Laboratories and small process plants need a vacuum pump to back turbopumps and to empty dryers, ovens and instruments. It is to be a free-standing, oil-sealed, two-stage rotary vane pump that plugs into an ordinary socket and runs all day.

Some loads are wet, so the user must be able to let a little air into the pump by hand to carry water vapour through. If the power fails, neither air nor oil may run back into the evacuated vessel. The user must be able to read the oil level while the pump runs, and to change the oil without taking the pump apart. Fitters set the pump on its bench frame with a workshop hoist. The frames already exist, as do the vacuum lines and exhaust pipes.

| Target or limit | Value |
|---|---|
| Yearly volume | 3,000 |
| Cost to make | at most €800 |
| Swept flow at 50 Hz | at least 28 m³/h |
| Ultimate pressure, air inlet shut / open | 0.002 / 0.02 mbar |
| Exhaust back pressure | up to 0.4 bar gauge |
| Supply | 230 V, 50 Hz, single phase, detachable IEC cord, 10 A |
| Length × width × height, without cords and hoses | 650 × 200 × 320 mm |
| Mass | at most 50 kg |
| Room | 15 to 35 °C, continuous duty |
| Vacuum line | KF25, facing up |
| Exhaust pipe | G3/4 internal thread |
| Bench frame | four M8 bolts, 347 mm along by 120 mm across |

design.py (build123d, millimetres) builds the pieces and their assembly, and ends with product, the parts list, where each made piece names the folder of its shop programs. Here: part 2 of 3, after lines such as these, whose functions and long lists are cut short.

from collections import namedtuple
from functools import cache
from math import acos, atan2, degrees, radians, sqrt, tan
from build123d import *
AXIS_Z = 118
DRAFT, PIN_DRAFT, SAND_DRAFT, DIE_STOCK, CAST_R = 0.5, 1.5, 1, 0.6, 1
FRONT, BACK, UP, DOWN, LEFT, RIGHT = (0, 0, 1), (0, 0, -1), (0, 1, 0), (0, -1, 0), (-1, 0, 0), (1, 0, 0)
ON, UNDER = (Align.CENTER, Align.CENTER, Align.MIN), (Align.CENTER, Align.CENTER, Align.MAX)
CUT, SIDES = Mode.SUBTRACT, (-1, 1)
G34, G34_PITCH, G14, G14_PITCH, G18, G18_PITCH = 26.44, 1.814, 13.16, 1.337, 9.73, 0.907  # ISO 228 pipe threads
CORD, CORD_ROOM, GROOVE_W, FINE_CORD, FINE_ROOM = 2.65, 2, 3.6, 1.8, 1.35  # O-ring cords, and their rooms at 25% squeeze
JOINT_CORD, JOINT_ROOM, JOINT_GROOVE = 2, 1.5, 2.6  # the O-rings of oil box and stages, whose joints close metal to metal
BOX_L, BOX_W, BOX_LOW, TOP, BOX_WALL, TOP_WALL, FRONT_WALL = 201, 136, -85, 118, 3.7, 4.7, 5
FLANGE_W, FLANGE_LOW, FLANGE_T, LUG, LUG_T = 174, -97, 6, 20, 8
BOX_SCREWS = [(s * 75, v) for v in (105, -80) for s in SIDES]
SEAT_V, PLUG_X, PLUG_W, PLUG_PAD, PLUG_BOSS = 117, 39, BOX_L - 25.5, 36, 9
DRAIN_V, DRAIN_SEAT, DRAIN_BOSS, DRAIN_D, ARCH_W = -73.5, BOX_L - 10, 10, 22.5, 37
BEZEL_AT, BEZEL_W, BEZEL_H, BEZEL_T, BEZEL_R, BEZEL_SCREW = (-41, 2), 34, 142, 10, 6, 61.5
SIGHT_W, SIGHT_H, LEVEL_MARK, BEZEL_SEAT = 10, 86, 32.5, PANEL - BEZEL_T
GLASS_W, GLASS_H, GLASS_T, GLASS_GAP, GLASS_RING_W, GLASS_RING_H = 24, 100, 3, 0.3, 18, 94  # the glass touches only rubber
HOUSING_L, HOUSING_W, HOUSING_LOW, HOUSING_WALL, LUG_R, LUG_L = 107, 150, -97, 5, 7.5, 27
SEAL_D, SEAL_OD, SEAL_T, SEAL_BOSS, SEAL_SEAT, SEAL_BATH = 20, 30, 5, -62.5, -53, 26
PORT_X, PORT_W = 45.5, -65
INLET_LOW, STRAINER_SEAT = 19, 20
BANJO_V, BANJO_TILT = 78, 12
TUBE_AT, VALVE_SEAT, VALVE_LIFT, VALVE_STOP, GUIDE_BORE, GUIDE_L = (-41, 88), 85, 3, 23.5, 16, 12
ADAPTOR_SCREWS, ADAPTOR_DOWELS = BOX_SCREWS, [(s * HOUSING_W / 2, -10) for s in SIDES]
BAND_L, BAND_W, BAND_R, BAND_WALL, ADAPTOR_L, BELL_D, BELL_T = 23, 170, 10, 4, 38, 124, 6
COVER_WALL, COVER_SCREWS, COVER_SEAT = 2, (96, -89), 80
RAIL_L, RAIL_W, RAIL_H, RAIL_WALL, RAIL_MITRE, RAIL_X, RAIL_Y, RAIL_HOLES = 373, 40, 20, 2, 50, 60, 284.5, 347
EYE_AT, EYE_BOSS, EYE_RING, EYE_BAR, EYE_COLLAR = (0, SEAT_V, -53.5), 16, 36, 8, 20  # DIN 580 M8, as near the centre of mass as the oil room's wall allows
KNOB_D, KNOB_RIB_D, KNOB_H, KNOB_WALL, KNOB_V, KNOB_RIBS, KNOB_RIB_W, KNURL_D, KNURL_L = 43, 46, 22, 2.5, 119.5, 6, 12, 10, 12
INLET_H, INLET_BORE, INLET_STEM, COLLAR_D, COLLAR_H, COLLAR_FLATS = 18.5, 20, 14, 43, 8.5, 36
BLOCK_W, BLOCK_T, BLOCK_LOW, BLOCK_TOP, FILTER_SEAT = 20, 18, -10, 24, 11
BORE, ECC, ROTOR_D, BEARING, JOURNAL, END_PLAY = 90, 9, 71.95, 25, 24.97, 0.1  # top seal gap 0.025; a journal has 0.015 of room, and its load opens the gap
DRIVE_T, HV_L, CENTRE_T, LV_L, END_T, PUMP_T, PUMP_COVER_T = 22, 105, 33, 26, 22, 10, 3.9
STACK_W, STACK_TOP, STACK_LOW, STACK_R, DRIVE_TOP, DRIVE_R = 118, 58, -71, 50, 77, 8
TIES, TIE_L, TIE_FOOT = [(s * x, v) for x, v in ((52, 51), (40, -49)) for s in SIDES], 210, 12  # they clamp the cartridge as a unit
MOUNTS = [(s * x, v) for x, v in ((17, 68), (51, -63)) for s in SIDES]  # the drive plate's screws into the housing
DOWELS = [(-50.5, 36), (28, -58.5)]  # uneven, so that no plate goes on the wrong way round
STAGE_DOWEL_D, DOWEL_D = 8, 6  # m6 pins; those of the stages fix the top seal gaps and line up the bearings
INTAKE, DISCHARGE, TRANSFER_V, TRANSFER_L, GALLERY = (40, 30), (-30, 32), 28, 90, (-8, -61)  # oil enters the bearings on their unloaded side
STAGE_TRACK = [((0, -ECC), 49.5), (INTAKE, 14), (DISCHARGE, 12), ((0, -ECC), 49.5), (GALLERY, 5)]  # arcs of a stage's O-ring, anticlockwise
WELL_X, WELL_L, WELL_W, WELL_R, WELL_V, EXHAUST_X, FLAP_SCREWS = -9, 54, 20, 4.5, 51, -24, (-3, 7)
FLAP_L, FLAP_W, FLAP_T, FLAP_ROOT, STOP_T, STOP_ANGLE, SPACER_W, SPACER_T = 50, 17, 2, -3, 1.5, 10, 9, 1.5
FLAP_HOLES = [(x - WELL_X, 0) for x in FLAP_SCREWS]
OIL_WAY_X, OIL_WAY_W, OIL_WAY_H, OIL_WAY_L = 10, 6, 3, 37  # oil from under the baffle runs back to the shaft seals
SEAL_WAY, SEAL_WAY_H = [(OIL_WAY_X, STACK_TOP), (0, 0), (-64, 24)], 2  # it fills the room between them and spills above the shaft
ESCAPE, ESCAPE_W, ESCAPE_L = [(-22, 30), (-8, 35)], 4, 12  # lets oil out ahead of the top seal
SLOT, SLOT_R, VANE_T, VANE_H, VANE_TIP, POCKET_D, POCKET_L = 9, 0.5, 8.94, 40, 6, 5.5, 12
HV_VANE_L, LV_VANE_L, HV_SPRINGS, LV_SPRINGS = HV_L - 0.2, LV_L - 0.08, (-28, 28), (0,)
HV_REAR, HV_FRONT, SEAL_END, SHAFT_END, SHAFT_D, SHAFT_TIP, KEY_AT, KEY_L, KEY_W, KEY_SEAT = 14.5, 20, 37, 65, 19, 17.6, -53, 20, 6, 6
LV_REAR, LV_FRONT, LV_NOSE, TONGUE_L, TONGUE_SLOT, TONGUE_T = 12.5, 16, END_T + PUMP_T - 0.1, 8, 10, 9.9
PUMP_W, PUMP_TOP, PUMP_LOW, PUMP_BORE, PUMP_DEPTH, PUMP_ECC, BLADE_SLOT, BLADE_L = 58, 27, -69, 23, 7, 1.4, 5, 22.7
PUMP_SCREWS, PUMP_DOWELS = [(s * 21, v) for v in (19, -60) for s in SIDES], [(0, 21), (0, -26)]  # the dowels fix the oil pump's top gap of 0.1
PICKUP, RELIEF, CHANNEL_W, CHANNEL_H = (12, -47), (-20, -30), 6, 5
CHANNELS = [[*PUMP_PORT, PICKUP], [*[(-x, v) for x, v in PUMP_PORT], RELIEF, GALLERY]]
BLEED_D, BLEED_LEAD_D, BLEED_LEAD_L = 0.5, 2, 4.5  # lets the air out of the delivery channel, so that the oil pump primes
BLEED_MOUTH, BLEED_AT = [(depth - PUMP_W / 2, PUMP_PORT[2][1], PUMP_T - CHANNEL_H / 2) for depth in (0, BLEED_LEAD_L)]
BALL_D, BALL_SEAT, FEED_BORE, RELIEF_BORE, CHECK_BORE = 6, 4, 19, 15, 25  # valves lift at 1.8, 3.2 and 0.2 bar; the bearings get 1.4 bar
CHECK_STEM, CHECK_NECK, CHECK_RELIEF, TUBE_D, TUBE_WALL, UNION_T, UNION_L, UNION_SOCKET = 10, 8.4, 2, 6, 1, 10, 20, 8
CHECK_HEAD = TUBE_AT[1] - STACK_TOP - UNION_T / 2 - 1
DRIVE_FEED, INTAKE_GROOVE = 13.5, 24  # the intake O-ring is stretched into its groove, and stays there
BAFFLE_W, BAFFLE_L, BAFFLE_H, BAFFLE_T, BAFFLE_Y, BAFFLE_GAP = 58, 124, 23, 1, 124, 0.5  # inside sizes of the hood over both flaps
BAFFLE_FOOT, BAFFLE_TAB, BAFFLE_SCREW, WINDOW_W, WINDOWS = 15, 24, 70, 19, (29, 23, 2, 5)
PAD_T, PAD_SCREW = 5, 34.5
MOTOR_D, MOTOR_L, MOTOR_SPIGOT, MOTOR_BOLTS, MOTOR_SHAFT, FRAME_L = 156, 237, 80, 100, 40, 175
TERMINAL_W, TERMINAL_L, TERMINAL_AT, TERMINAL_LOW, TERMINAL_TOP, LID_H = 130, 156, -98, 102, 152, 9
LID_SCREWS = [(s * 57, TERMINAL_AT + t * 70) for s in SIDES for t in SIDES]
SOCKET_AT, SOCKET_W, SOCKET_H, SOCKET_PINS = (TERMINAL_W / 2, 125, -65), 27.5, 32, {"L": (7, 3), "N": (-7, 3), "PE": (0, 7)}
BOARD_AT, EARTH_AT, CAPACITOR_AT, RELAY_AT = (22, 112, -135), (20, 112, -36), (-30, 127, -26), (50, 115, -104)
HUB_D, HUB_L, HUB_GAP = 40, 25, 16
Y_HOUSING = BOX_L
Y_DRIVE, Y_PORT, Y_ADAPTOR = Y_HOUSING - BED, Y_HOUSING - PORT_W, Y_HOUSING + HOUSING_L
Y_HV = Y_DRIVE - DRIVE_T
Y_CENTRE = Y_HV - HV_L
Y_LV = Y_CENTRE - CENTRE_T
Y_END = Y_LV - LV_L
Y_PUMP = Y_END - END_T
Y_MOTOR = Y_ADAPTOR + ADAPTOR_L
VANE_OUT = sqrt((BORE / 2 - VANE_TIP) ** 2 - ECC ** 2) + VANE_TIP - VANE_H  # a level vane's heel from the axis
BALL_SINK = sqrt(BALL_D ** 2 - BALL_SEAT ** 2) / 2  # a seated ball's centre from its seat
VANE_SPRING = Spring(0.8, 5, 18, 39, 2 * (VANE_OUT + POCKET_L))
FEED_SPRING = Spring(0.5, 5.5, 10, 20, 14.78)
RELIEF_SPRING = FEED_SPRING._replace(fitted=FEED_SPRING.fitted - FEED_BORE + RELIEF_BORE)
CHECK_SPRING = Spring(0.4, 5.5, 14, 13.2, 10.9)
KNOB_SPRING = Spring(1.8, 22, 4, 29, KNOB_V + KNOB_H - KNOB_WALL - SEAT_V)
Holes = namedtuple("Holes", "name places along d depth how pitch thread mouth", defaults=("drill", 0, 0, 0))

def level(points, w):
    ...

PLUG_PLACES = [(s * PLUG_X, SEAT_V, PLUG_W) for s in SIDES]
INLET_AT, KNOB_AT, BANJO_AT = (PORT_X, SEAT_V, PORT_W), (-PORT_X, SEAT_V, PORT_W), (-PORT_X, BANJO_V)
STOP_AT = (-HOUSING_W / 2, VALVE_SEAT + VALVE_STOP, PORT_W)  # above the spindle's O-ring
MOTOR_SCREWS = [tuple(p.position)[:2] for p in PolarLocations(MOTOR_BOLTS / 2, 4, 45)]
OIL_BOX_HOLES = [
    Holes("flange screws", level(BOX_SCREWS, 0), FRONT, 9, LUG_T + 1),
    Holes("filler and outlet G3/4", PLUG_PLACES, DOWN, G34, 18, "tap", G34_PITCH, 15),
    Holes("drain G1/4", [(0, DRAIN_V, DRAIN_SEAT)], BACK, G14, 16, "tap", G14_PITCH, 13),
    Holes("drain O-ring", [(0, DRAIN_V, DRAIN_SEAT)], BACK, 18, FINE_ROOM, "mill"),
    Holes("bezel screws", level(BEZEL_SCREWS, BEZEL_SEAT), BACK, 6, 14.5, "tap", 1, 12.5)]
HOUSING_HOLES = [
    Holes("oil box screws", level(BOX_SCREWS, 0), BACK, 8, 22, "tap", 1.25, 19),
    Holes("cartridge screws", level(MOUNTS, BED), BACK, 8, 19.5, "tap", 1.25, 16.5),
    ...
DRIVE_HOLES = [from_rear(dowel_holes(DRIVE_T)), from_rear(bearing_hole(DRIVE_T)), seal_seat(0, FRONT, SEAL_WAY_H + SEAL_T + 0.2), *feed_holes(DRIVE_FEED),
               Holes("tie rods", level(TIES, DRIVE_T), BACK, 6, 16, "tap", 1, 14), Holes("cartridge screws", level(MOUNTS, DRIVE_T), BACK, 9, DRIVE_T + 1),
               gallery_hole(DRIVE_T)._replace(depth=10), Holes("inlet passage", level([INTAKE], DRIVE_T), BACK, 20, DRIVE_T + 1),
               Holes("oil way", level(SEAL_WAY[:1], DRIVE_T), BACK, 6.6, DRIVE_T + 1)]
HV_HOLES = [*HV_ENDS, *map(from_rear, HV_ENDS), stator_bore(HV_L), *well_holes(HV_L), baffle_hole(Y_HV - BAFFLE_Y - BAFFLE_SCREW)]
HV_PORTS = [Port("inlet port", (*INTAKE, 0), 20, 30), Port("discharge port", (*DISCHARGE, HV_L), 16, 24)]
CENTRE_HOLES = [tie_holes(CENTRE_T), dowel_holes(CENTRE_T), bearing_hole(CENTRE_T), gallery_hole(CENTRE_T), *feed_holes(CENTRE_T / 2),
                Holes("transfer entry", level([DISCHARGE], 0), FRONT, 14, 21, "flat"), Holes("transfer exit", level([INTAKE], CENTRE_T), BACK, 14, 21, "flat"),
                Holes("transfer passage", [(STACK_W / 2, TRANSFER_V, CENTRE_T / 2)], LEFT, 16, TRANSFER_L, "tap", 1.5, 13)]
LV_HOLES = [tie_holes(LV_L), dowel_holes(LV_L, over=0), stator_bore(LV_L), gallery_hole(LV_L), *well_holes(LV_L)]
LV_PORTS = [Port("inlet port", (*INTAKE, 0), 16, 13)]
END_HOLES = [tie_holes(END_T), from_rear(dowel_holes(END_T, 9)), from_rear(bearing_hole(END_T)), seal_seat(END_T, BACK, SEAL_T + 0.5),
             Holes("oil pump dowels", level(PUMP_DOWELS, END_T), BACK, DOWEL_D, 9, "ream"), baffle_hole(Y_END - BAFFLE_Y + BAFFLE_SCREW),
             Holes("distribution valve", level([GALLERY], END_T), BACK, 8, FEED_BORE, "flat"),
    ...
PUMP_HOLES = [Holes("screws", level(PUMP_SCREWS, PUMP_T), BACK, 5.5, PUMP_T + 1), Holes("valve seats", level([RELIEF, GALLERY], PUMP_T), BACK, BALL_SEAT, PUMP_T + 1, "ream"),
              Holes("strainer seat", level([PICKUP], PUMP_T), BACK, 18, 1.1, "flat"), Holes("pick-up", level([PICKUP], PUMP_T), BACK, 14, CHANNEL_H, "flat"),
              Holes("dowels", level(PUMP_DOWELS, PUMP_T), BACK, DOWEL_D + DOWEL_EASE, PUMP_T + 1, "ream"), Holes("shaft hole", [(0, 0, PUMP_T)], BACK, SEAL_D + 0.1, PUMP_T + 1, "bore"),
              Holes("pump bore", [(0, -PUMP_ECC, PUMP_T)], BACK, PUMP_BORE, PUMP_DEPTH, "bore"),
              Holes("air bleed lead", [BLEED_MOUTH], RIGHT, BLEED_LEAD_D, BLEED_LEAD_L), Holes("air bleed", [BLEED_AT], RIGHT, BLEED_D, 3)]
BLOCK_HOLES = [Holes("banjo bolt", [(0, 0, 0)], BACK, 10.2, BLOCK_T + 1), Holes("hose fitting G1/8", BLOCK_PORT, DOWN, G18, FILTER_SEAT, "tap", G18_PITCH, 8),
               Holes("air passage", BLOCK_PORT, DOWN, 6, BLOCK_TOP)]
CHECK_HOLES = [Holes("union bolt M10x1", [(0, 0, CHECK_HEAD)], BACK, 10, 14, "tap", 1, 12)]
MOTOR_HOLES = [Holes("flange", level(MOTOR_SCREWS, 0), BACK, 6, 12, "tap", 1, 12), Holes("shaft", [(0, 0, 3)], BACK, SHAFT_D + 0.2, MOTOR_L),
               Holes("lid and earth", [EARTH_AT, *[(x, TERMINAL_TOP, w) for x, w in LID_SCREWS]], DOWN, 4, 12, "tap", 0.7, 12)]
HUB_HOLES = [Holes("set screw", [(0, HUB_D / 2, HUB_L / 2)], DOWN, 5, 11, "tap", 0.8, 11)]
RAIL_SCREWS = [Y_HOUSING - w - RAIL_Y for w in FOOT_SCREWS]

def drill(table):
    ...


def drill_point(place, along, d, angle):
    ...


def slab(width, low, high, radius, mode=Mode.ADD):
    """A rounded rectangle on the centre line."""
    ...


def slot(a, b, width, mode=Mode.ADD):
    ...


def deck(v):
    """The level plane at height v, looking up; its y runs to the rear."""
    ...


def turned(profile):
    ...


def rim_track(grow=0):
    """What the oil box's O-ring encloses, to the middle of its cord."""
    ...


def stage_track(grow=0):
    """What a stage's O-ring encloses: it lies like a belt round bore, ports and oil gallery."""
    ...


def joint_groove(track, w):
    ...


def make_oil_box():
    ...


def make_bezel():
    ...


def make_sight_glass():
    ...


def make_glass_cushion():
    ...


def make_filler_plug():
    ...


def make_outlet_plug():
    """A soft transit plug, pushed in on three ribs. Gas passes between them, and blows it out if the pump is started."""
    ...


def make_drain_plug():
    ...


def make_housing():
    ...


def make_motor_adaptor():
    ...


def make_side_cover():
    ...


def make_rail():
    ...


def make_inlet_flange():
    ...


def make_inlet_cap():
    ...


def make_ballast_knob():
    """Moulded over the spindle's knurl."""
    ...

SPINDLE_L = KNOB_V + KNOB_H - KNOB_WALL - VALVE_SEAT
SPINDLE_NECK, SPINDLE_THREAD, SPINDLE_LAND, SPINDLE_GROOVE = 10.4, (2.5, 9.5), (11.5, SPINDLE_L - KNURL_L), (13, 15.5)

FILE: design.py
TIP_D, TIP_L, TIP_GROOVE_D, TIP_GROOVE_L = 5.6, 3.1, 4.1, 2.1  # the seat's O-ring is caught behind the tip's collar
LAND_D, GUIDE_D, GROOVE_D, WAIST_D, SPINDLE_WAIST = 13.9, GUIDE_BORE - 0.1, 11.2, 8, (VALVE_STOP - 3 - VALVE_LIFT, VALVE_STOP + 3.5)


def make_ballast_spindle():
    with BuildPart() as spindle:
        for d, low, high in ((TIP_D, -TIP_L, -TIP_GROOVE_L), (TIP_GROOVE_D, -TIP_GROOVE_L, 0), (SPINDLE_NECK, 0, SPINDLE_THREAD[0]), (12, *SPINDLE_THREAD),
                             (SPINDLE_NECK, SPINDLE_THREAD[1], SPINDLE_LAND[0]), (LAND_D, SPINDLE_LAND[0], SPINDLE_WAIST[0]), (WAIST_D, *SPINDLE_WAIST),
                             (GUIDE_D, SPINDLE_WAIST[1], SPINDLE_LAND[1]), (KNURL_D, SPINDLE_LAND[1], SPINDLE_L)):
            with Locations((0, 0, low)):
                Cylinder(d / 2, high - low, align=ON)
        chamfer(spindle.edges().sort_by(Axis.Z)[-1], 0.5)
        with BuildSketch(Plane.XY.offset(SPINDLE_GROOVE[0])):
            Circle(LAND_D)
            Circle(GROOVE_D / 2, mode=CUT)
        extrude(amount=SPINDLE_GROOVE[1] - SPINDLE_GROOVE[0], mode=CUT)
    return spindle.part


def make_banjo_block():
    with BuildPart() as block:
        with BuildSketch():
            slab(BLOCK_W, BLOCK_LOW, BLOCK_TOP, 1)
        extrude(amount=-BLOCK_T)
        drill(BLOCK_HOLES)
    return block.part


TUBE_L = Y_DRIVE - 2.5 - (Y_END - END_T / 2 + UNION_L - UNION_SOCKET)


def make_ballast_tube():
    return make_ring(TUBE_D - 2 * TUBE_WALL, TUBE_D, TUBE_L)


def make_check_seat():
    with BuildPart() as seat:
        with BuildSketch():
            RegularPolygon(7, 6, major_radius=False)
        extrude(amount=CHECK_HEAD)
        Cylinder(CHECK_NECK / 2, CHECK_RELIEF, align=UNDER)
        with Locations((0, 0, -CHECK_RELIEF)):
            Cylinder(5, CHECK_STEM - CHECK_RELIEF, align=UNDER)  # M10x1
        Hole(BALL_SEAT / 2)
        drill(CHECK_HOLES)
    return seat.part


# ---- Pumping cartridge
def stack_blank(t, stock=0, top=STACK_TOP, radius=STACK_R):
    """The outline of plates and stators, drafted both ways from the middle; stock lies on both ends and the top."""
    with BuildPart() as blank:
        with BuildSketch(Plane.XY.offset(t / 2)):
            slab(STACK_W, STACK_LOW, top, radius)
            slab(STACK_W, -ECC, top + 2.5, 2)
        extrude(amount=t / 2 + stock, both=True, taper=SAND_DRAFT)
        if not stock:
            split(bisect_by=deck(top), keep=Keep.BOTTOM)
    return blank.part


def port_end(port):
    """Where a port's centre line, aimed at the middle of the bore, ends inside it."""
    middle = Vector(0, -ECC, port.at[2])
    return middle + (Vector(port.at) - middle).normalized() * (BORE / 2 - 3)


def stator(t, ports, holes):
    with BuildPart() as body:
        add(stack_blank(t))
        for port in ports:
            with BuildSketch(Plane.XY.offset(port.at[2])):
                slot(tuple(port_end(port))[:2], port.at[:2], port.width)
            extrude(amount=port.depth, both=True, mode=CUT)
        with BuildSketch(Plane.XY.offset(t)):
            slot(*ESCAPE, ESCAPE_W)
        extrude(amount=-ESCAPE_L, mode=CUT)
        add(joint_groove(stage_track, t), mode=CUT)
        with BuildSketch(deck(WELL_V)):  # the well keeps the flap under oil
            with Locations((WELL_X, -t / 2)):
                RectangleRounded(WELL_L, WELL_W, WELL_R)
        extrude(amount=STACK_TOP - WELL_V, mode=CUT)
        drill(holes)
    return body.part


def make_hv_stator():
    with BuildPart() as body:
        add(stator(HV_L, HV_PORTS, HV_HOLES))
        with BuildSketch(deck(STACK_TOP)):
            slot((OIL_WAY_X, 0), (OIL_WAY_X, -OIL_WAY_L), OIL_WAY_W)
        extrude(amount=-OIL_WAY_H, mode=CUT)
    return body.part


def make_lv_stator():
    return stator(LV_L, LV_PORTS, LV_HOLES)


def make_drive_plate():
    with BuildPart() as plate:
        add(stack_blank(DRIVE_T, 0, DRIVE_TOP, DRIVE_R))
        with BuildSketch():
            with Locations(INTAKE):
                Circle(INTAKE_GROOVE / 2 + GROOVE_W)
                Circle(INTAKE_GROOVE / 2, mode=CUT)
        extrude(amount=CORD_ROOM, mode=CUT)
        with BuildSketch():
            for a, b in zip(SEAL_WAY, SEAL_WAY[1:]):
                slot(a, b, OIL_WAY_W)
        extrude(amount=SEAL_WAY_H, mode=CUT)
        add(joint_groove(stage_track, DRIVE_T), mode=CUT)
        drill(DRIVE_HOLES)
    return plate.part


def make_centre_plate():
    with BuildPart() as plate:
        add(stack_blank(CENTRE_T))
        add(joint_groove(stage_track, CENTRE_T), mode=CUT)
        drill(CENTRE_HOLES)
        drill_point((STACK_W / 2 - TRANSFER_L, TRANSFER_V, CENTRE_T / 2), LEFT, 14.5, 118)
    return plate.part


def make_end_plate():
    with BuildPart() as plate:
        add(stack_blank(END_T))
        drill(END_HOLES)
    return plate.part


def pump_blank(stock=0):
    with BuildPart() as blank:
        with BuildSketch(Plane.XY.offset(PUMP_T / 2)):
            slab(PUMP_W, PUMP_LOW, PUMP_TOP + 2, 8)
        extrude(amount=PUMP_T / 2 + stock, both=True, taper=2 * SAND_DRAFT)
        if not stock:
            split(bisect_by=deck(PUMP_TOP), keep=Keep.BOTTOM)
    return blank.part


def make_oil_pump_body():
    with BuildPart() as body:
        add(pump_blank())
        with BuildSketch(Plane.XY.offset(PUMP_T)):
            for path in CHANNELS:
                for a, b in zip(path, path[1:]):
                    slot(a, b, CHANNEL_W)
        extrude(amount=-CHANNEL_H, mode=CUT)
        drill(PUMP_HOLES)
        drill_point(BLEED_AT, RIGHT, BLEED_LEAD_D, 118)
    return body.part


def make_oil_pump_cover():
    with BuildPart() as cover:
        with BuildSketch():
            slab(PUMP_W, PUMP_LOW, PUMP_TOP, 8)
            with Locations(PUMP_SCREWS):
                Circle(2.75, mode=CUT)
            with Locations(PICKUP):
                Circle(7, mode=CUT)
        extrude(amount=PUMP_COVER_T)
    return cover.part


HV_BODY, LV_BODY = HV_L - END_PLAY, LV_L - END_PLAY


def rotor(length, rear, front):
    """A drum on its journals, with a broached slot."""
    with BuildPart() as drum:
        with Locations((0, 0, -rear)):
            Cylinder(JOURNAL / 2, rear + length + front, align=ON)
        chamfer(drum.edges().filter_by(GeomType.CIRCLE), 0.5)
        Cylinder(ROTOR_D / 2, length, align=ON)
        with BuildSketch(Plane.YZ):
            with Locations((0, length / 2)):
                RectangleRounded(SLOT, length + 2 * SLOT_R, SLOT_R)
        extrude(amount=ROTOR_D, both=True, mode=CUT)
    return drum.part


def make_hv_rotor():
    with BuildPart() as body:
        add(rotor(HV_BODY, HV_REAR, HV_FRONT))
        with BuildSketch(Plane.XZ):  # seal track, lead-in and coupling seat
            Polygon((0, -SHAFT_END), (SHAFT_TIP / 2, -SHAFT_END), (SHAFT_D / 2, 1.5 - SHAFT_END), (SHAFT_D / 2, -SEAL_END - 1), (SEAL_D / 2, 0.5 - SEAL_END),
                    (SEAL_D / 2, -HV_REAR), (0, -HV_REAR), align=None)
        revolve(axis=Axis.Z)
        with BuildSketch(Plane.YZ.offset(KEY_SEAT)):  # keyway DIN 6885
            with Locations((0, KEY_AT)):
                SlotOverall(KEY_L, KEY_W, rotation=90)
        extrude(amount=KEY_W, mode=CUT)
        with Locations((0, 0, HV_BODY + HV_FRONT)):
            Box(TONGUE_SLOT, BEARING, TONGUE_L, align=UNDER, mode=CUT)
    return body.part


def make_lv_rotor():
    with BuildPart() as body:
        add(rotor(LV_BODY, LV_REAR + TONGUE_L, LV_FRONT))
        with Locations([(s * (TONGUE_T + BEARING) / 2, 0, -LV_REAR) for s in SIDES]):
            Box(BEARING, BEARING, TONGUE_L, align=UNDER, mode=CUT)
        with Locations((0, 0, LV_BODY + LV_NOSE)):  # the nose is a seal track and the oil pump's rotor
            Cylinder(SEAL_D / 2, LV_NOSE - LV_FRONT, align=UNDER)
            chamfer(body.edges().sort_by(Axis.Z)[-1], 0.3)
            Box(BEARING, BLADE_SLOT, PUMP_DEPTH, align=UNDER, mode=CUT)
    return body.part


def vane_pockets(springs):
    return [Holes("spring pockets", [(0, 0, w) for w in springs], RIGHT, POCKET_D, POCKET_L, "flat")]


def vane(length, springs):
    with BuildPart() as blade:
        with BuildSketch():
            SlotOverall(2 * VANE_H, 2 * VANE_TIP)
            Rectangle(2 * VANE_H, VANE_T, align=(Align.MIN, Align.CENTER), mode=Mode.INTERSECT)
        extrude(amount=length / 2, both=True)
        drill(vane_pockets(springs))
    return blade.part


def make_hv_vane():
    return vane(HV_VANE_L, HV_SPRINGS)


def make_lv_vane():
    return vane(LV_VANE_L, LV_SPRINGS)


BLADE_T, BLADE_H = BLADE_SLOT - 0.08, PUMP_DEPTH - 0.1


def make_oil_pump_vane():
    with BuildPart() as blade:
        with BuildSketch():
            SlotOverall(BLADE_L, BLADE_T)
        extrude(amount=BLADE_H / 2, both=True)
    return blade.part


def make_exhaust_flap():
    with BuildPart() as flap:
        with BuildSketch():
            RectangleRounded(FLAP_L, FLAP_W, 4)
            slot(*FLAP_HOLES, SPACER_W, CUT)
        extrude(amount=FLAP_T)
    return flap.part


def make_flap_spacer():
    """Lies in the flap's window, so that the screws clamp metal and the rubber is squeezed by a quarter."""
    with BuildPart() as spacer:
        with BuildSketch():
            slot(*FLAP_HOLES, SPACER_W)
            with Locations(FLAP_HOLES):
                Circle(2.25, mode=CUT)
        extrude(amount=SPACER_T)
    return spacer.part


def make_flap_stop():
    with BuildPart() as stop:
        with BuildSketch(Plane.XZ):
            with BuildLine():
                foot = Line((FLAP_L / 2, STOP_T / 2), (0, STOP_T / 2))
                bend = JernArc(foot @ 1, foot % 1, 1.5 * STOP_T, -STOP_ANGLE)
                PolarLine(bend @ 1, FLAP_L / 2 - 2, 180 - STOP_ANGLE)
            trace(line_width=STOP_T)
        extrude(amount=FLAP_W / 2 - 0.5, both=True)
        with Locations(FLAP_HOLES):
            Hole(2.25)
    return stop.part


def roof_holes(mode=Mode.ADD):
    with GridLocations(*WINDOWS):
        RectangleRounded(WINDOW_W, WINDOW_W, 3, mode=mode)
    with GridLocations(1, 2 * PAD_SCREW, 1, 2):
        Circle(2.25, mode=mode)


def make_baffle():
    """A hood that keeps a pool of oil over both flaps; the gas leaves through the pad under its windows."""
    t, x, y, roof = BAFFLE_T, (BAFFLE_W + BAFFLE_T) / 2, (BAFFLE_L + BAFFLE_T) / 2, BAFFLE_H + BAFFLE_T / 2
    with BuildPart() as baffle:
        with BuildSketch(Plane.YZ):  # roof and end walls
            with BuildLine():
                FilletPolyline((-y, 0), (-y, roof), (y, roof), (y, 0), radius=1.5 * t)
            trace(line_width=t)
        extrude(amount=BAFFLE_W / 2 - 1.5 * t, both=True)
        with BuildSketch(Plane.XZ):  # sides
            with BuildLine():
                FilletPolyline((-x, 0), (-x, roof), (x, roof), (x, 0), radius=1.5 * t)
            trace(line_width=t)
        extrude(amount=BAFFLE_L / 2 - 1.5 * t, both=True)
        with GridLocations(2 * x, 1, 2, 1):  # the corners close to a slit
            Box(t, BAFFLE_L, BAFFLE_H - 1.5 * t, align=ON)
        with GridLocations(1, 2 * y, 1, 2):
            Box(BAFFLE_W - 2 * BAFFLE_GAP, t, BAFFLE_H - 1.5 * t, align=ON)
            Box(BAFFLE_TAB + 2 * t, t, 2.5 * t, align=ON, mode=CUT)
        for s in SIDES:  # feet
            with BuildSketch(Plane.YZ):
                with BuildLine():
                    FilletPolyline((s * y, 3 * t), (s * y, t / 2), (s * (BAFFLE_L / 2 + BAFFLE_FOOT), t / 2), radius=1.5 * t)
                trace(line_width=t)
            extrude(amount=BAFFLE_TAB / 2, both=True)
        with BuildSketch():
            roof_holes()
            with GridLocations(1, 2 * BAFFLE_SCREW, 1, 2):
                Circle(2.5)
        extrude(amount=BAFFLE_H + t, mode=CUT)
    return baffle.part


def make_mist_pad():
    with BuildPart() as pad:
        with BuildSketch():
            RectangleRounded(BAFFLE_W, BAFFLE_L, 1)
            with GridLocations(1, 2 * PAD_SCREW, 1, 2):
                Circle(2.5, mode=CUT)
        extrude(amount=PAD_T)
    return pad.part


def make_spring(spring):  # the coil's envelope as fitted
    return make_ring(spring.outer - 2 * spring.wire, spring.outer, spring.fitted)


# ---- Bought parts
def make_ring(bore, d, t):
    with BuildPart() as ring:
        Cylinder(d / 2, t, align=ON)
        Hole(bore / 2)
    return ring.part


def make_screw(d, length, head="cap"):
    across, high, key = {"cap": ({4: 7, 5: 8.5, 6: 10, 8: 13}.get(d), d, min(d - 1, 6)), "button": (1.9 * d, 0.55 * d, 0.6 * d), "set": (d, 0, d / 2)}[head]
    with BuildPart() as screw:
        Cylinder(d / 2, length, align=UNDER)
        if high:
            Cylinder(across / 2, high, align=ON)
            fillet(screw.edges().sort_by(Axis.Z)[-1], high * (0.1 if head == "cap" else 0.85))
        with BuildSketch(Plane.XY.offset(high)):
            RegularPolygon(key / 2, 6, major_radius=False)
        extrude(amount=-0.4 * d, mode=CUT)
    return screw.part


def make_nut(d, flats, hexagon, high):
    with BuildPart() as nut:
        with BuildSketch():
            RegularPolygon(flats / 2, 6, major_radius=False)
        extrude(amount=hexagon)
        Cylinder(flats / 2 - 0.2, high, align=ON)
        Hole(d / 2)
    return nut.part


def make_pin(d, length):
    with BuildPart() as pin:
        Cylinder(d / 2, length, align=ON)
        chamfer(pin.edges().filter_by(GeomType.CIRCLE), d / 10)
    return pin.part


def make_o_ring(bore, cord):
    return Torus((bore + cord) / 2, cord / 2)


def make_laid_o_ring(track, cord):
    path = track.wire()
    with BuildPart() as ring:
        with BuildSketch(Plane(path @ 0, z_dir=path % 0)):
            Circle(cord / 2)
        sweep(path=path)
    return ring.part


def make_strainer(d, rim):  # fine wire mesh in a rim
    with BuildPart() as strainer:
        with BuildSketch():
            Circle(d / 2 - 0.5)
            with GridLocations(3.5, 3.5, 7, 7):
                Rectangle(3, 3, mode=CUT)
        extrude(amount=0.5)
        add(make_ring(d - 3, d, rim))
    return strainer.part


def make_shaft_seal():
    r, out = SEAL_D / 2, SEAL_OD / 2
    return turned([(r + 1, 0), (out, 0), (out, SEAL_T), (out - 1.5, SEAL_T), (out - 1.5, 1.5), (r + 2, 1.5), (r + 2, 4.6), (r + 1, 4.6), (r, 3.6), (r + 1, 1.5)])


def make_key():
    with BuildPart() as key:
        with BuildSketch():
            SlotOverall(KEY_L, KEY_W)
        extrude(amount=KEY_W)
    return key.part


def jaws(count, start, inner, low, high):
    with BuildPart() as ring:
        with BuildSketch(Plane.XY.offset(low)):
            with PolarLocations(0, count, start):
                Polygon((1, 0), (HUB_D, -HUB_D * tan(radians(16))), (HUB_D, HUB_D * tan(radians(16))), align=None)
            Circle(HUB_D / 2, mode=Mode.INTERSECT)
            Circle(inner, mode=CUT)
        extrude(amount=high - low)
    return ring.part


def make_coupling_hub():
    with BuildPart() as hub:
        add([make_ring(SHAFT_D, HUB_D, HUB_L), jaws(3, 0, 13, HUB_L, HUB_L + HUB_GAP - 2)])
        with Locations((SHAFT_D / 2, 0, 0)):
            Box(5.6, KEY_W, HUB_L, align=ON, mode=CUT)
        drill(HUB_HOLES)
    return hub.part


def make_coupling_spider():
    with BuildPart() as spider:
        add([make_ring(18, 25.4, HUB_GAP - 0.4), jaws(6, 30, 10, 1.8, HUB_GAP - 2.2)])
    return spider.part


def make_fitting(tube):
    """Push-in fitting G1/8."""
    top = tube + 13
    with BuildPart() as fitting:
        with BuildSketch():
            RegularPolygon(5 + tube / 4, 6, major_radius=False)
        extrude(amount=5)
        Cylinder(tube / 2 + 2.9, top - 2.5, align=ON)
        Cylinder(tube / 2 + 2, top, align=ON)
        Cylinder(G18 / 2, 6, align=UNDER)
        Hole(0.375 * tube)
        with Locations((0, 0, 2)):
            Cylinder(tube / 2, top, align=ON, mode=CUT)
    return fitting.part


def make_lifting_eye():  # DIN 580
    with BuildPart() as eye:
        Cylinder(EYE_COLLAR / 2, 6, align=ON)
        Cylinder(4, 13, align=UNDER)
        with Locations((0, 0, EYE_RING / 2)):
            Torus((EYE_RING - EYE_BAR) / 2, EYE_BAR / 2, rotation=(90, 0, 0))
    return eye.part


def make_banjo_bolt(length, eye):
    middle = -1 - eye / 2
    with BuildPart() as bolt:
        with BuildSketch():
            RegularPolygon(7, 6, major_radius=False)
        extrude(amount=6)
        add(turned([(0, 0), (0, middle + 4), (2.5, middle + 4), (2.5, -length), (5, -length), (5, middle - 4), (4, middle - 3), (4, middle + 3), (5, middle + 4), (5, 0)]))
        with Locations((0, 0, middle)):
            Cylinder(2, 10, rotation=(90, 0, 0), mode=CUT)
    return bolt.part


def make_banjo_union():  # DIN 7642
    with BuildPart() as union:
        Sphere(8.5)
        Box(UNION_L, UNION_L, UNION_T, mode=Mode.INTERSECT)
        with Locations(Plane.ZX.offset(UNION_L)):
            Cylinder(4.25, UNION_L, align=UNDER)
            Cylinder(TUBE_D / 2 + 0.05, UNION_SOCKET, align=UNDER, mode=CUT)
            Cylinder(TUBE_D / 2 - TUBE_WALL, UNION_L, align=UNDER, mode=CUT)
        Hole(5.1)
    return union.part


def make_motor_frame():
    with BuildPart() as frame:
        Cylinder(MOTOR_SPIGOT / 2, 3, align=ON)
        Cylinder(60, 12, align=UNDER)
        with BuildSketch(Plane.XY.offset(-10)):  # end shield and its four ears
            Circle(68)
            with PolarLocations(70, 4, 45):
                RectangleRounded(22, 15, 5)
        extrude(amount=-11)
        with BuildSketch(Plane.XY.offset(-21)):
            Circle(65)
            slab(TERMINAL_W - 10, 62, TERMINAL_LOW + 1, 2)
            slab(70, 40, 70, 2)
        extrude(amount=21 - FRAME_L)
        with BuildPart():  # cooling fins
            with Locations((0, 0, -22)):
                with GridLocations(1, 13, 1, 9):
                    Box(MOTOR_D, 2.5, FRAME_L - 22, align=UNDER)
                with Locations([(13 * i, -40) for i in range(-3, 4)]):
                    Box(2.5, MOTOR_D - 80, FRAME_L - 22, align=UNDER)
            add(turned([(0, -22), (0, -FRAME_L), (88, -FRAME_L), (88, -40), (70, -22)]), mode=Mode.INTERSECT)
        with Locations([Plane((s * (MOTOR_D / 2 + 1), -26, w), z_dir=(s, 0, 0)) for s in SIDES for w in (-93, -126)]):  # bosses for feet
            Cylinder(8, 24, align=UNDER)
            Cylinder(3.5, 10, align=UNDER, mode=CUT)
        with BuildSketch(deck(TERMINAL_LOW)):
            with Locations((0, -TERMINAL_AT)):
                RectangleRounded(TERMINAL_W, TERMINAL_L, 7)
        extrude(amount=TERMINAL_TOP - TERMINAL_LOW)
        with BuildSketch(deck(TERMINAL_LOW + 3)):
            with Locations((0, -TERMINAL_AT)):
                RectangleRounded(TERMINAL_W - 6, TERMINAL_L - 6, 4)
            with Locations([(x, -w) for x, w in LID_SCREWS]):
                Circle(6, mode=CUT)
        extrude(amount=TERMINAL_TOP, mode=CUT)
        with Locations((3, SOCKET_AT[1] + 4, TERMINAL_AT + TERMINAL_L / 2)):  # blanked cable entry
            Cylinder(11, 2, align=ON)
            Cone(7, 5.5, 8, align=ON)
            with Locations((0, 0, 8)):
                Torus(3, 0.6, mode=CUT)
        with Locations(Plane(SOCKET_AT, x_dir=BACK, z_dir=RIGHT)):
            Box(SOCKET_W, SOCKET_H, 8, mode=CUT)
        with Locations(Plane(BOARD_AT, x_dir=RIGHT, z_dir=UP)):  # terminal board
            Box(30, 44, 8, align=UNDER)
            with GridLocations(14, 28, 2, 2):
                Box(0.8, 6.3, 8, align=ON)
        with Locations(Plane(EARTH_AT, z_dir=UP)):
            Cylinder(6, 8, align=UNDER)
        drill(MOTOR_HOLES)
    return frame.part


def make_motor_cowl():
    with BuildPart() as cowl:
        Cylinder(MOTOR_D / 2, MOTOR_L - FRAME_L, align=UNDER)
        fillet(cowl.edges().sort_by(Axis.Z)[0], 10)
        offset(amount=-1.5, openings=cowl.faces().sort_by(Axis.Z)[-1])
        with BuildSketch(Plane.XY.offset(FRAME_L - MOTOR_L)):
            for radius in range(60, 15, -9):
                Circle(radius)
                Circle(radius - 6, mode=CUT)
            with PolarLocations(0, 3):
                Rectangle(MOTOR_D, 6, mode=CUT)
        extrude(amount=2, mode=CUT)
    return cowl.part


def make_motor_shaft():
    with BuildPart() as shaft:
        with Locations((0, 0, MOTOR_SHAFT)):
            Cylinder(SHAFT_D / 2, MOTOR_SHAFT + MOTOR_L - 16, align=UNDER)
        with Locations((KEY_SEAT + KEY_W / 2, 0, MOTOR_SHAFT / 2)):
            Box(KEY_W, KEY_W, 30)
        with Locations((0, 0, 31 - MOTOR_L)):  # fan
            Cylinder(16, 25)
            with PolarLocations(36, 7):
                Box(46, 3, 25)
    return shaft.part


def make_terminal_lid():
    with BuildPart() as lid:
        with BuildSketch():
            RectangleRounded(TERMINAL_W + 7, TERMINAL_L + 7, 10)
        extrude(amount=LID_H + 2)
        with Locations((0, 0, LID_H + 1.5 - 700)):  # crown
            Cylinder(700, 2 * TERMINAL_L, rotation=(90, 0, 0), mode=Mode.INTERSECT)
        fillet(lid.faces().sort_by(Axis.Z)[-1].edges(), 2)
        with Locations([(x, TERMINAL_AT - w, 6) for x, w in LID_SCREWS]):
            Cylinder(6, LID_H, align=ON, mode=CUT)
            Hole(2.25)
    return lid.part


def make_capacitor():
    with BuildPart() as capacitor:
        Cylinder(20, 94, align=UNDER)
        Cylinder(4, 3, align=ON)
        with Locations([(s * 8, 0, -94) for s in SIDES]):
            Box(0.8, 6.3, 9, align=UNDER)
    return capacitor.part


def make_start_relay():
    with BuildPart() as relay:
        Box(20, 34, RELAY_AT[1] - TERMINAL_LOW - 3, align=UNDER)
        with GridLocations(10, 1, 2, 1):
            Box(0.8, 6.3, 8, align=ON)
    return relay.part


def make_mains_inlet():
    """IEC 60320 C14, fused in the live pole."""
    with BuildPart() as inlet:
        with BuildSketch():
            RectangleRounded(31, 36, 2)
        extrude(amount=3)
        with BuildSketch():
            RectangleRounded(SOCKET_W - 0.4, SOCKET_H - 0.4, 2.3)
        extrude(amount=-24)
        with BuildSketch(Plane((0, -10.2, 3))):  # fuse drawer
            Rectangle(24, 8)
            Rectangle(23, 7, mode=CUT)
        extrude(amount=-1.5, mode=CUT)
        with BuildSketch(Plane((0, 5, 3))):
            Polygon((-12.3, -8.3), (12.3, -8.3), (12.3, 3.3), (7.3, 8.3), (-7.3, 8.3), (-12.3, 3.3), align=None)
        extrude(amount=-16.5, mode=CUT)
        with Locations(level(SOCKET_PINS.values(), -24)):
            Box(2, 4, 25.5, align=ON)
            Box(0.8, 6.3, 8, align=UNDER)
        with BuildSketch(Plane.XZ):  # snaps behind the wall
            Polygon((13.25, -3.1), (13.25, -10), (14.75, -3.1), align=None)
            mirror(about=Plane.YZ)
        extrude(amount=4, both=True)
        drill([Holes("retainer", [(s * 12, 13, 1.5)], (s, 0, 0), 1.8, 4) for s in SIDES])
    return inlet.part


def make_cord_retainer():
    half = [(12.5, 13, 1.5), (21, 13, 1.5), (21, 13, 11.5), (21, -14, 11.5)]
    with BuildPart() as bail:
        with BuildLine():
            FilletPolyline(*half, *[(-x, y, z) for x, y, z in half[::-1]], radius=2)
        with BuildSketch(Plane(half[0], z_dir=RIGHT)):
            Circle(0.9)
        sweep()
    return bail.part


def station(y, x=0, v=0):
    """The place of a piece whose z points to the front."""
    return Location((x, y, AXIS_Z + v), (90, 0, 0))


def upright(x, y, v):
    return Pos(x, y, AXIS_Z + v)


if __name__ == "__main__":
    FLIP, ACROSS = Rot(180, 0, 0), Rot(0, 90, 0)
    sight = station(BOX_L - BEZEL_SEAT, *BEZEL_AT)
    drain = station(BOX_L - DRAIN_SEAT, 0, DRAIN_V)
    filler, outlet = [upright(x, BOX_L - w, v) for x, v, w in PLUG_PLACES]
    inlet, valve = upright(PORT_X, Y_PORT, SEAT_V), upright(-PORT_X, Y_PORT, VALVE_SEAT)
    lifting_eye = upright(0, Y_HOUSING - EYE_AT[2], SEAT_V)
    hv, lv, motor = station(Y_HV - HV_L / 2), station(Y_LV - LV_L / 2), station(Y_MOTOR)
    spring_places = [stage * Pos(0, 0, w) * ACROSS for stage, ws in ((hv, HV_SPRINGS), (lv, LV_SPRINGS)) for w in ws]
    wells = [upright(WELL_X, stage.position.Y, WELL_V) for stage in (hv, lv)]
    feed, relief, check = station(Y_PUMP, *GALLERY), station(Y_PUMP, *RELIEF), upright(TUBE_AT[0], Y_END - END_T / 2, STACK_TOP)
    baffle, union = upright(WELL_X, BAFFLE_Y, STACK_TOP), check * Pos(0, 0, TUBE_AT[1] - STACK_TOP)
    rail_screws = [Pos(s * RAIL_X, RAIL_Y + y, RAIL_H - RAIL_WALL) * FLIP for s in SIDES for y in RAIL_SCREWS]
    pad_screws = [baffle * Pos(0, s * PAD_SCREW, BAFFLE_H - PAD_T) for s in SIDES]
    banjo = station(Y_ADAPTOR + BAND_L + 2, *BANJO_AT) * Rot(0, 0, BANJO_TILT)
    hose = banjo * Pos(0, BLOCK_TOP, -BLOCK_T / 2) * Rot(-90, 0, 0)
    hubs = [station(Y_HV + SHAFT_END - HUB_L) * FLIP, station(Y_MOTOR - MOTOR_SHAFT + HUB_L) * Rot(0, 0, 60)]
    socket = motor * Plane(SOCKET_AT, x_dir=BACK, z_dir=RIGHT).location
    earth = upright(EARTH_AT[0], Y_MOTOR - EARTH_AT[2], EARTH_AT[1])
    stage_joints = (Y_HV, Y_CENTRE, Y_LV, Y_END)
    seals = [station(Y_DRIVE - SEAL_WAY_H - SEAL_T - 0.2) * FLIP, station(Y_HOUSING - SEAL_SEAT + SEAL_T), station(Y_PUMP + SEAL_T + 0.5)]  # inner, outer, oil pump: each lip faces oil
    relay = upright(RELAY_AT[0], Y_MOTOR - RELAY_AT[2], RELAY_AT[1])
    m4, small_ring = make_screw(4, 10), make_o_ring(GROOVE_D, FINE_CORD)

    stage_ring, hv_vane, lv_vane, ball = make_laid_o_ring(stage_track(), JOINT_CORD), make_hv_vane(), make_lv_vane(), Sphere(BALL_D / 2)
    assembly = Compound(children=[
        station(Y_HOUSING) * make_housing(),  # Housing-1
        *[Pos(s * RAIL_X, RAIL_Y, 0) * make_rail() for s in SIDES],  # Rail
        *[place * make_ring(6.4, 12, 1.6) for place in rail_screws],  # Rail washer
        *[place * Pos(0, 0, 1.6) * make_screw(6, 12) for place in rail_screws],  # Rail screw
        *[station(Y_HOUSING + HOUSING_L / 2) * Rot(0, a, 0) * make_side_cover() for a in (180, 0)],  # Side cover
        *[upright(s * BAND_W / 2, Y_HOUSING + HOUSING_L / 2, v) * Rot(0, s * 90, 0) * make_screw(5, 16, "button") for s in SIDES for v in COVER_SCREWS],  # Cover screw
        station(BOX_L) * make_oil_box(),  # Oil box-1
        station(Y_HOUSING + JOINT_ROOM / 2) * make_laid_o_ring(rim_track(), JOINT_CORD),  # Box O-ring-1
        *[station(BOX_L - LUG_T, *p) * make_screw(8, 25) for p in BOX_SCREWS],  # Box screw
        sight * make_bezel(),  # Bezel-1
        sight * Pos(0, 0, GLASS_GAP) * make_sight_glass(),  # Sight glass-1
        sight * Pos(0, 0, GLASS_GAP - CORD_ROOM / 2) * make_laid_o_ring(SlotOverall(GLASS_RING_H, GLASS_RING_W, rotation=90), CORD),  # Glass O-ring-1
        sight * Pos(0, 0, GLASS_GAP + GLASS_T) * make_glass_cushion(),  # Glass cushion-1
        *[sight * Pos(0, s * BEZEL_SCREW, BEZEL_T - 4.5) * make_screw(6, 16) for s in SIDES],  # Bezel screw
        drain * Rot(0, 0, -17) * make_drain_plug(),  # Drain plug-1
        drain * Pos(0, 0, -FINE_ROOM / 2) * make_o_ring(13.2, FINE_CORD),  # Drain O-ring-1
        filler * make_filler_plug(),  # Filler plug-1
        outlet * make_outlet_plug(),  # Outlet plug-1
        filler * Pos(0, 0, -FINE_ROOM / 2) * make_o_ring(26.5, FINE_CORD),  # Plug O-ring-1
        inlet * Pos(0, 0, -CORD_ROOM / 2) * make_o_ring(26.5, CORD),  # Inlet O-ring-1
        inlet * Rot(0, 0, 38) * make_inlet_flange(),  # Inlet flange-1
        inlet * Pos(0, 0, INLET_H) * make_inlet_cap(),  # Inlet cap-1
        inlet * Pos(0, 0, -STRAINER_SEAT) * make_strainer(24.4, 5.9),  # Inlet strainer-1
        valve * make_ballast_spindle(),  # Ballast spindle-1
        valve * Pos(0, 0, -FINE_ROOM / 2) * make_o_ring(4, FINE_CORD),  # Seat O-ring-1
        valve * Pos(0, 0, sum(SPINDLE_GROOVE) / 2) * small_ring,  # Ballast O-ring-1
        station(Y_HOUSING) * Pos(STOP_AT) * Rot(0, -90, 0) * make_screw(6, 25, "button"),  # Stop screw-1
        upright(-PORT_X, Y_PORT, KNOB_V) * Rot(0, 0, 15) * make_ballast_knob(),  # Ballast knob-1
        upright(-PORT_X, Y_PORT, SEAT_V) * make_spring(KNOB_SPRING),  # Knob spring-1
        station(Y_ADAPTOR - FINE_ROOM / 2, *BANJO_AT) * small_ring,  # Ballast O-ring-2
        hose * Pos(0, 0, -FILTER_SEAT) * make_strainer(8.6, 4),  # Air filter-1
        banjo * make_banjo_block(),  # Banjo block-1
        *[banjo * Pos(0, 0, w) * make_ring(10.2, 14, 1) for w in (0, -BLOCK_T - 1)],  # Banjo washer
        banjo * Pos(0, 0, -BLOCK_T - 1) * FLIP * make_banjo_bolt(28, BLOCK_T),  # Banjo bolt-1
        hose * make_fitting(8),  # Hose fitting-1
        station(Y_DRIVE, *TUBE_AT) * make_fitting(TUBE_D),  # Tube fitting-1
        union * Pos(0, UNION_L - UNION_SOCKET, 0) * Rot(-90, 0, 0) * make_ballast_tube(),  # Ballast tube-1
        union * make_banjo_union(),  # Banjo union-1
        *[union * Pos(0, 0, z) * make_ring(10.2, 14, 1) for z in (-UNION_T / 2 - 1, UNION_T / 2)],  # Banjo washer
        union * Pos(0, 0, UNION_T / 2 + 1) * make_banjo_bolt(22, UNION_T),  # Union bolt-1
        check * make_check_seat(),  # Check seat-1
        check * Pos(0, 0, -CHECK_BORE) * make_spring(CHECK_SPRING),  # Check spring-1
        feed * Pos(0, 0, -FEED_BORE) * make_spring(FEED_SPRING),  # Feed spring-1
        relief * Pos(0, 0, -RELIEF_BORE) * make_spring(RELIEF_SPRING),  # Relief spring-1
        *[seat * Pos(0, 0, -BALL_SINK) * ball for seat in (feed, relief, check * Pos(0, 0, -CHECK_STEM))],  # Valve ball
        station(Y_DRIVE) * make_drive_plate(),  # Drive plate-1
        station(Y_HV) * make_hv_stator(),  # HV stator-1
        station(Y_CENTRE) * make_centre_plate(),  # Centre plate-1
        station(Y_LV) * make_lv_stator(),  # LV stator-1
        station(Y_END) * make_end_plate(),  # End plate-1
        *[station(y + JOINT_ROOM / 2) * stage_ring for y in stage_joints],  # Stage O-ring
        *[station(y + 8, *p) * make_pin(STAGE_DOWEL_D, 16) for y in (*stage_joints, Y_DRIVE) for p in DOWELS],  # Stage dowel
        *[station(Y_HV + TIE_FOOT - TIE_L, *p) * Cylinder(3, TIE_L, align=UNDER) for p in TIES],  # Tie rod
        *[station(Y_PUMP, *p) * make_nut(6, 10, 5.2, 7) for p in TIES],  # Tie nut
        *[station(Y_HV, *p) * make_screw(8, 35) for p in MOUNTS],  # Cartridge screw
        *[upright(GALLERY[0], y, STACK_LOW + 0.5) * FLIP * make_screw(6, 5, "set") for y in (Y_DRIVE - DRIVE_FEED, Y_LV + CENTRE_T / 2, Y_PUMP + END_T / 2)],  # Feed plug
        upright(STACK_W / 2, Y_LV + CENTRE_T / 2, TRANSFER_V) * ACROSS * make_screw(16, 10, "set"),  # Transfer plug-1
        station(Y_DRIVE - CORD_ROOM / 2, *INTAKE) * make_o_ring(23.6, CORD),  # Intake O-ring-1
        station(Y_HV - END_PLAY / 2) * make_hv_rotor(),  # HV rotor-1
        station(Y_LV - END_PLAY / 2) * make_lv_rotor(),  # LV rotor-1
        *[hv * Rot(0, 0, a) * Pos(VANE_OUT, 0, 0) * hv_vane for a in (0, 180)],  # HV vane
        *[lv * Rot(0, 0, a) * Pos(VANE_OUT, 0, 0) * lv_vane for a in (0, 180)],  # LV vane
        *[place * Pos(0, 0, -VANE_SPRING.fitted / 2) * make_spring(VANE_SPRING) for place in spring_places],  # Vane spring
        *[place * Pos(0, 0, -15) * make_pin(3, 30) for place in spring_places],  # Guide pin
        station(Y_PUMP) * make_oil_pump_body(),  # Oil pump body-1
        station(Y_PUMP - PUMP_T + PUMP_DEPTH / 2) * make_oil_pump_vane(),  # Oil pump vane-1
        station(Y_PUMP - PUMP_T + 1.1, *PICKUP) * make_strainer(17.8, 1),  # Oil strainer-1
        station(Y_PUMP - PUMP_T) * make_oil_pump_cover(),  # Oil pump cover-1
        *[station(Y_PUMP - PUMP_T - PUMP_COVER_T, *p) * make_screw(5, 25) for p in PUMP_SCREWS],  # Oil pump screw
        *[well * make_exhaust_flap() for well in wells],  # Exhaust flap
        *[well * make_flap_spacer() for well in wells],  # Flap spacer
        *[well * Pos(0, 0, SPACER_T) * make_flap_stop() for well in wells],  # Flap stop
        *[well * Pos(*p, SPACER_T + STOP_T) * m4 for well in wells for p in FLAP_HOLES],  # Flap screw
        baffle * make_baffle(),  # Baffle-1
        *[baffle * Pos(0, s * BAFFLE_SCREW, BAFFLE_T) * m4 for s in SIDES],  # Baffle screw
        baffle * Pos(0, 0, BAFFLE_H - PAD_T) * make_mist_pad(),  # Mist pad-1
        *[place * FLIP * make_ring(4.3, 9, 0.8) for place in pad_screws],  # Pad washer
        *[place * Pos(0, 0, -0.8) * FLIP * make_screw(4, 16, "button") for place in pad_screws],  # Pad screw
        *[place * Pos(0, 0, PAD_T + BAFFLE_T) * make_nut(4, 7, 3.2, 5) for place in pad_screws],  # Pad nut
        *[place * make_shaft_seal() for place in seals],  # Shaft seal
        station(Y_HV - END_PLAY / 2 - KEY_AT, KEY_SEAT) * ACROSS * make_key(),  # Key-1
        *[place * make_coupling_hub() for place in hubs],  # Coupling hub
        *[place * Pos(0, SHAFT_D / 2 + 10, HUB_L / 2) * Rot(-90, 0, 0) * make_screw(5, 10, "set") for place in hubs],  # Hub screw
        hubs[0] * Pos(0, 0, HUB_L + 0.2) * make_coupling_spider(),  # Coupling spider-1
        station(Y_ADAPTOR) * make_motor_adaptor(),  # Motor adaptor-1
        *[station(y + 8, *p) * make_pin(DOWEL_D, 16) for y, places in ((Y_ADAPTOR, ADAPTOR_DOWELS), (Y_PUMP, PUMP_DOWELS)) for p in places],  # Dowel
        *[station(Y_ADAPTOR + LUG_T, *p) * FLIP * make_screw(6, 20) for p in ADAPTOR_SCREWS],  # Adaptor screw
        lifting_eye * make_lifting_eye(),  # Lifting eye-1
        motor * make_motor_frame(),  # Motor frame-1
        motor * Pos(0, 0, -FRAME_L) * make_motor_cowl(),  # Motor cowl-1
        motor * Rot(0, 0, 60) * make_motor_shaft(),  # Motor shaft-1
        motor * Pos(CAPACITOR_AT) * make_capacitor(),  # Motor capacitor-1
        relay * make_start_relay(),  # Start relay-1
        *[station(Y_MOTOR - BELL_T, *p) * make_screw(6, 16) for p in MOTOR_SCREWS],  # Motor screw
        upright(0, Y_MOTOR - TERMINAL_AT, TERMINAL_TOP) * make_terminal_lid(),  # Terminal lid-1
        *[upright(x, Y_MOTOR - w, TERMINAL_TOP + 6) * make_screw(4, 16, "button") for x, w in LID_SCREWS],  # Lid screw
        earth * make_ring(4.1, 7.6, 0.9),  # Earth lock washer-1
        earth * Pos(0, 0, 0.9) * m4,  # Earth screw-1
        socket * make_mains_inlet(),  # Mains inlet-1
        socket * make_cord_retainer(),  # Cord retainer-1
    ])

    def made(name, material, finish, **more):
        return {name: {"folder": name.lower().replace(" ", "_"), "material": material, "finish": finish, **more}}

    def bought(name, what, material=None, finish=None, grams=None, **more):
        return {name: {k: v for k, v in dict(bought=what, material=material, finish=finish, grams=grams, **more).items() if v}}

    def male(d, pitch, start, end):
        return [{"male": True, "d": d, "pitch": pitch, "from": [0, 0, start], "to": [0, 0, end]}]

    def tapped(table):
        return [{"male": False, "d": h.d, "pitch": h.pitch, "from": p, "to": Vector(p) + Vector(h.along) * h.thread} for h in table if h.pitch for p in h.places]

    def fits(table, close={}):
        """The close holes of a piece are cut in one set-up, or located from its dowel holes."""
        return [{"at": Vector(p) + Vector(h.along) * 0.7 * h.depth, "d": h.d, "ra": 0.8, **close.get(h.name, {"size": "H7", "position": 0.025})}
                for h in table if h.how in ("ream", "bore") for p in h.places]

    def faces(band, *points):
        return [{"at": p, "place": band} for p in points]

    def stacked(table, t):
        bore = {"size": "JS6"}  # the datum of the dowel holes
        return fits(table, {"dowels": {"size": "H6", "position": 0.022}, "bearing": bore, "stator bore": bore}) + faces(0.01, (30, 52, 0), (30, 52, t))

    def groove_floor(t):
        return faces(0.05, (INTAKE[0], INTAKE[1] + STAGE_TRACK[1][1], t - JOINT_ROOM))

    def rounds(size, *places):
        return [{"at": (0, d / 2, w), "size": size, "ra": 0.4} for d, w in places]

    def drum(length):
        return (rounds("js5", (JOURNAL, -8), (ROTOR_D, length / 2), (JOURNAL, length + 8)) + faces(0.01, (0, 25, 0), (0, 25, length))
                + faces(0.01, *[(25, s * SLOT / 2, length / 2) for s in SIDES]))

    def blade(length, t):
        return [{"at": p, "place": 0.015} for s in SIDES for p in ((5, 0, s * length / 2), (5, s * t / 2, 0))]

    def copies(name, last, first=1):
        return [f"{name}-{n}" for n in range(first, last + 1)]

    def put(names, way, travel):
        return {"put": [names] if isinstance(names, str) else names, "from": way, "travel": travel}

    def point(place, x=0, y=0, z=0):
        return list((place * Pos(x, y, z)).position)

    PAINT, GREY, A380, IRON, FKM, SPRING = "#d9dbd6 paint", "#55595d plastic", "aluminium A380", "cast iron", "rubber FKM", "stainless steel 304"
    MOTOR = "capacitor-start single-phase induction motor IEC 80 B14, 230 V 750 W, 1400 rpm, starting torque 2.5 x rated, with terminal box, 100 uF start capacitor, start relay and thermal cut-out"
    COUPLING, MAINS = "jaw coupling 19, 40 x 66, bore 19, 17 N m", "IEC appliance inlet C14, 10 A 250 V, with fuse T10A 5 x 20, snap-in, 3 mm panel, with cord retainer"
    FORE, AFT, ABOVE, BELOW = [0, -1, 0], [0, 1, 0], [0, 0, 1], [0, 0, -1]
    VANES = {f"{stage} vane {n}": (f"{stage} vane-{n}", f"{stage} stator-1", place, way) for stage, place in (("HV", hv), ("LV", lv)) for n, way in ((1, RIGHT), (2, LEFT))}
    BALLS = {"distribution valve": ("Valve ball-1", "Feed spring-1", "Oil pump body-1", feed * Pos(0, 0, -FEED_BORE), FEED_SPRING, AFT),
             "relief valve": ("Valve ball-2", "Relief spring-1", "Oil pump body-1", relief * Pos(0, 0, -RELIEF_BORE), RELIEF_SPRING, AFT),
             "check valve": ("Valve ball-3", "Check spring-1", "Check seat-1", check * Pos(0, 0, -CHECK_BORE), CHECK_SPRING, BELOW)}
    PLUGS = {"filler plug": (["Filler plug-1", "Plug O-ring-1"], filler, ABOVE, G34_PITCH), "drain plug": (["Drain plug-1", "Drain O-ring-1"], drain, FORE, G14_PITCH)}
    CAPS = {"inlet cap": ("Inlet cap-1", "Inlet flange-1", inlet * Pos(0, 0, INLET_H)), "outlet plug": ("Outlet plug-1", "Oil box-1", outlet)}
    LOCKED = {"Housing-1": [*copies("Rail screw", 4), *copies("Cartridge screw", 4), "Stop screw-1"], "Coupling hub-1": ["Hub screw-1"], "Coupling hub-2": ["Hub screw-2"],
              "Drive plate-1": ["Feed plug-1", *copies("Tie rod", 4)], "HV stator-1": [*copies("Flap screw", 2), "Baffle screw-2"], "Centre plate-1": ["Feed plug-2", "Transfer plug-1"],
              "LV stator-1": copies("Flap screw", 4, 3), "End plate-1": ["Feed plug-3", "Check seat-1", "Baffle screw-1"]}
    DATUMS = {name: {"datums": [(30, 52, 0), (0, v, 12), (DOWELS[0][0], DOWELS[0][1] + STAGE_DOWEL_D / 2, 4)]}  # rear face, main bore, dowel hole
              for v, names in ((0, ("Drive plate", "Centre plate", "End plate")), (-ECC, ("HV stator", "LV stator"))) for name in names}
    vane_in = BORE / 2 - ECC - VANE_H - VANE_OUT
    board = motor * Pos(BOARD_AT)
    FULL_BALLAST = 360 * VALVE_LIFT
    CRESCENT = (38.5, 8)  # between rotor and bore, on the inlet side

    product = {
        "name": "Two-stage rotary vane vacuum pump",
        "yearly": 3000,
        "pieces": {
            **made("Oil box", A380, PAINT, threads=tapped(OIL_BOX_HOLES)), **made("Housing", A380, PAINT, threads=tapped(HOUSING_HOLES)),
            **made("Motor adaptor", A380, PAINT), **made("Bezel", A380, PAINT), **made("Side cover", "ABS", "#dcdcd2 plastic"),
            **made("Rail", "mild steel S235", PAINT),
            **made("Glass cushion", "rubber NBR", "black rubber"),
